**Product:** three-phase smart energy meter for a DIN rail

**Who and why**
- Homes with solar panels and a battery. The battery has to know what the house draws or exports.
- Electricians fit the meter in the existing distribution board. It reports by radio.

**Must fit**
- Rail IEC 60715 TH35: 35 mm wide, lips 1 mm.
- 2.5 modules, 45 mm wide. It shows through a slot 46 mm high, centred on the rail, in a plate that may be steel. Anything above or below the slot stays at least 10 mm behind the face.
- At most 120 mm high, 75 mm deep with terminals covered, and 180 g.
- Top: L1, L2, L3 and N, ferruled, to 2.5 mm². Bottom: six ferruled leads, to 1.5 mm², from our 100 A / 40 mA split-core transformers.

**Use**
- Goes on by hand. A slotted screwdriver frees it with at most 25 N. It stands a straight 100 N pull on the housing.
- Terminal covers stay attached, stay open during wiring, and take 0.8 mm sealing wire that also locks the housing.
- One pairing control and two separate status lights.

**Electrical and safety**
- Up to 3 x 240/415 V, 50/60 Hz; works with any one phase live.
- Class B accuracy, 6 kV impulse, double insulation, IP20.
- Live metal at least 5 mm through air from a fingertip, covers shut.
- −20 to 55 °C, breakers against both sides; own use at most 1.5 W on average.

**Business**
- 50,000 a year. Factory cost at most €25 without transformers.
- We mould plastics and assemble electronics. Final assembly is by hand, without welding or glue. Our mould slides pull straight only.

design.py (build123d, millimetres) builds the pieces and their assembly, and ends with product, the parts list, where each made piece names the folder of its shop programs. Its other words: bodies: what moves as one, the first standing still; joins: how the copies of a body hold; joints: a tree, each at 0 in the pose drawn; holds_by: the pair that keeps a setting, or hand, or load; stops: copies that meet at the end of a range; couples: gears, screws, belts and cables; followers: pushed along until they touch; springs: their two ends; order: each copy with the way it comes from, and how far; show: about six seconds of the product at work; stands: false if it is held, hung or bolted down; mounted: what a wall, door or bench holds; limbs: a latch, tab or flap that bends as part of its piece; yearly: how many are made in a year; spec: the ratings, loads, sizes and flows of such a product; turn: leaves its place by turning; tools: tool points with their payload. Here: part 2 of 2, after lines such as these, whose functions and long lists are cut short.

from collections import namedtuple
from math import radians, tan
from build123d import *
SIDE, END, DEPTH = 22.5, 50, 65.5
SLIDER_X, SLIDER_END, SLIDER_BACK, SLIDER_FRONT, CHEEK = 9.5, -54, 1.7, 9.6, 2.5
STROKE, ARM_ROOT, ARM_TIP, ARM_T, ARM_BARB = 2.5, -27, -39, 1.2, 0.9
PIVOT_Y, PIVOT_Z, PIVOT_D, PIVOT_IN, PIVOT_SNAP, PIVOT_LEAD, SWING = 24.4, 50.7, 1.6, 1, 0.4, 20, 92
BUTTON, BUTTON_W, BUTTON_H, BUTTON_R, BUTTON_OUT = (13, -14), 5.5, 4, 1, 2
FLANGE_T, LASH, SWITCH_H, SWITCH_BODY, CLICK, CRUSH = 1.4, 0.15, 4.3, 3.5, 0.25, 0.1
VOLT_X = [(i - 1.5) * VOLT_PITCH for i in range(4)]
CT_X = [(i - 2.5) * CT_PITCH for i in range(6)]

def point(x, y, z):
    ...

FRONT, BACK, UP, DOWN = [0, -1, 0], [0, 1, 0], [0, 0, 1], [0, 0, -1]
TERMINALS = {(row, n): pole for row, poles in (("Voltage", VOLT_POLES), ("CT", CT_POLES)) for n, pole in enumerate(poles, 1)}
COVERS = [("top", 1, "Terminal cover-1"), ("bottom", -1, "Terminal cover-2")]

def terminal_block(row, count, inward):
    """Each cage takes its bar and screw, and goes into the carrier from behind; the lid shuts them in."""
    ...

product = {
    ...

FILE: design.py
    "order": [
        terminal_block("Voltage", len(VOLT_X), DOWN),
        terminal_block("CT", len(CT_X), UP),
        {"group": "metering", "steps": [
            {"put": ["Metering board-1"]},
            {"put": ["Board socket-1"], "from": FRONT, "travel": 10}]},
        {"group": "stack", "steps": [
            {"put": ["Supply board-1"]},
            {"put": ["@Voltage terminals"], "from": FRONT, "travel": 25},
            {"put": ["@CT terminals"], "from": FRONT, "travel": 25},
            {"put": ["Stack header-1"], "from": FRONT, "travel": 25},
            {"put": ["@metering"], "from": FRONT, "travel": 15}]},
        {"group": "radio", "steps": [
            {"put": ["Front board-1"]},
            {"put": ["Tactile switch-1", "Switch plunger-1"], "from": FRONT, "travel": 10},
            {"put": ["Front header-1"], "from": BACK, "travel": 10}]},
        {"group": "face", "steps": [
            {"put": ["Front plate-1"]},
            {"put": ["Light pipe-1", "Light pipe-2", "Button-1"], "from": BACK, "travel": 16}]},
        {"put": ["Base-1"]},
        {"put": ["Rail slider-1"], "from": DOWN, "travel": 40},
        {"put": ["Slider spring-1"], "from": BACK, "travel": 12},  # squeezed to 9 to pass the slider's window
        {"put": ["@stack"], "from": FRONT, "travel": 30},
        {"put": ["Shell-1"], "from": FRONT, "travel": 50},
        {"put": ["@radio"], "from": FRONT, "travel": 30},  # its header plugs into the socket
        {"put": ["@face"], "from": FRONT, "travel": 15},  # fitted face down, so that the cap stays in
        *[{"put": [copy], "turn": {"at": point(0, s * PIVOT_Y, PIVOT_Z), "axis": [s, 0, 0], "angle": 20},
           "path": [[0, 0, s * 2.6], [0, -30, 0]]} for _, s, copy in COVERS],  # ajar, one pivot after the other
    ],
    "show": [
        {"move": {"latch": STROKE}, "seconds": 0.4},
        {"move": {"latch": 0}, "seconds": 0.3},
        {"move": {"top cover": SWING, "bottom cover": SWING}, "seconds": 1.2},
        {"move": {f"{row} screw {n}": 1080 for row, n in TERMINALS}, "seconds": 1.2},
        {"move": {"top cover": 0, "bottom cover": 0}, "seconds": 1.2},
        {"move": {"press": LASH + CLICK}, "seconds": 0.3},
        {"move": {"press": 0}, "seconds": 0.2},
        {"light": True, "seconds": 1.4},
    ],
    "stands": False,
    "mounted": ["Base-1"],
    "spec": {"mates": [["Base-1", "DIN foot"]],
             # Lifted against the latch and tilted out by hand; only the wires need a tool
             "swap": {"pull": FRONT, "grip": "Shell-1", "release": "latch", "live": False, "tools": True},
             "loads": [{"joint": "Voltage screw 1", "newton_metres": 0.5}, {"joint": "CT screw 1", "newton_metres": 0.2},
                       {"on": "Shell-1", "newtons": 100, "way": FRONT}],
             "size": [2 * SIDE, DEPTH + BUTTON_OUT, END - SLIDER_END],
             "volts": 415, "amps": 0.04,  # from external current transformers at 100 A
             "watts": 3, "watts_lost": 1,  # in the radio's bursts, and on average
             "ka": 6,  # behind the installation's breaker
             "grams": 144,
             "hz": 50, "bil_kv": 6, "cooling": "AN", "ip": "IP20", "celsius": [-20, 55]},
}
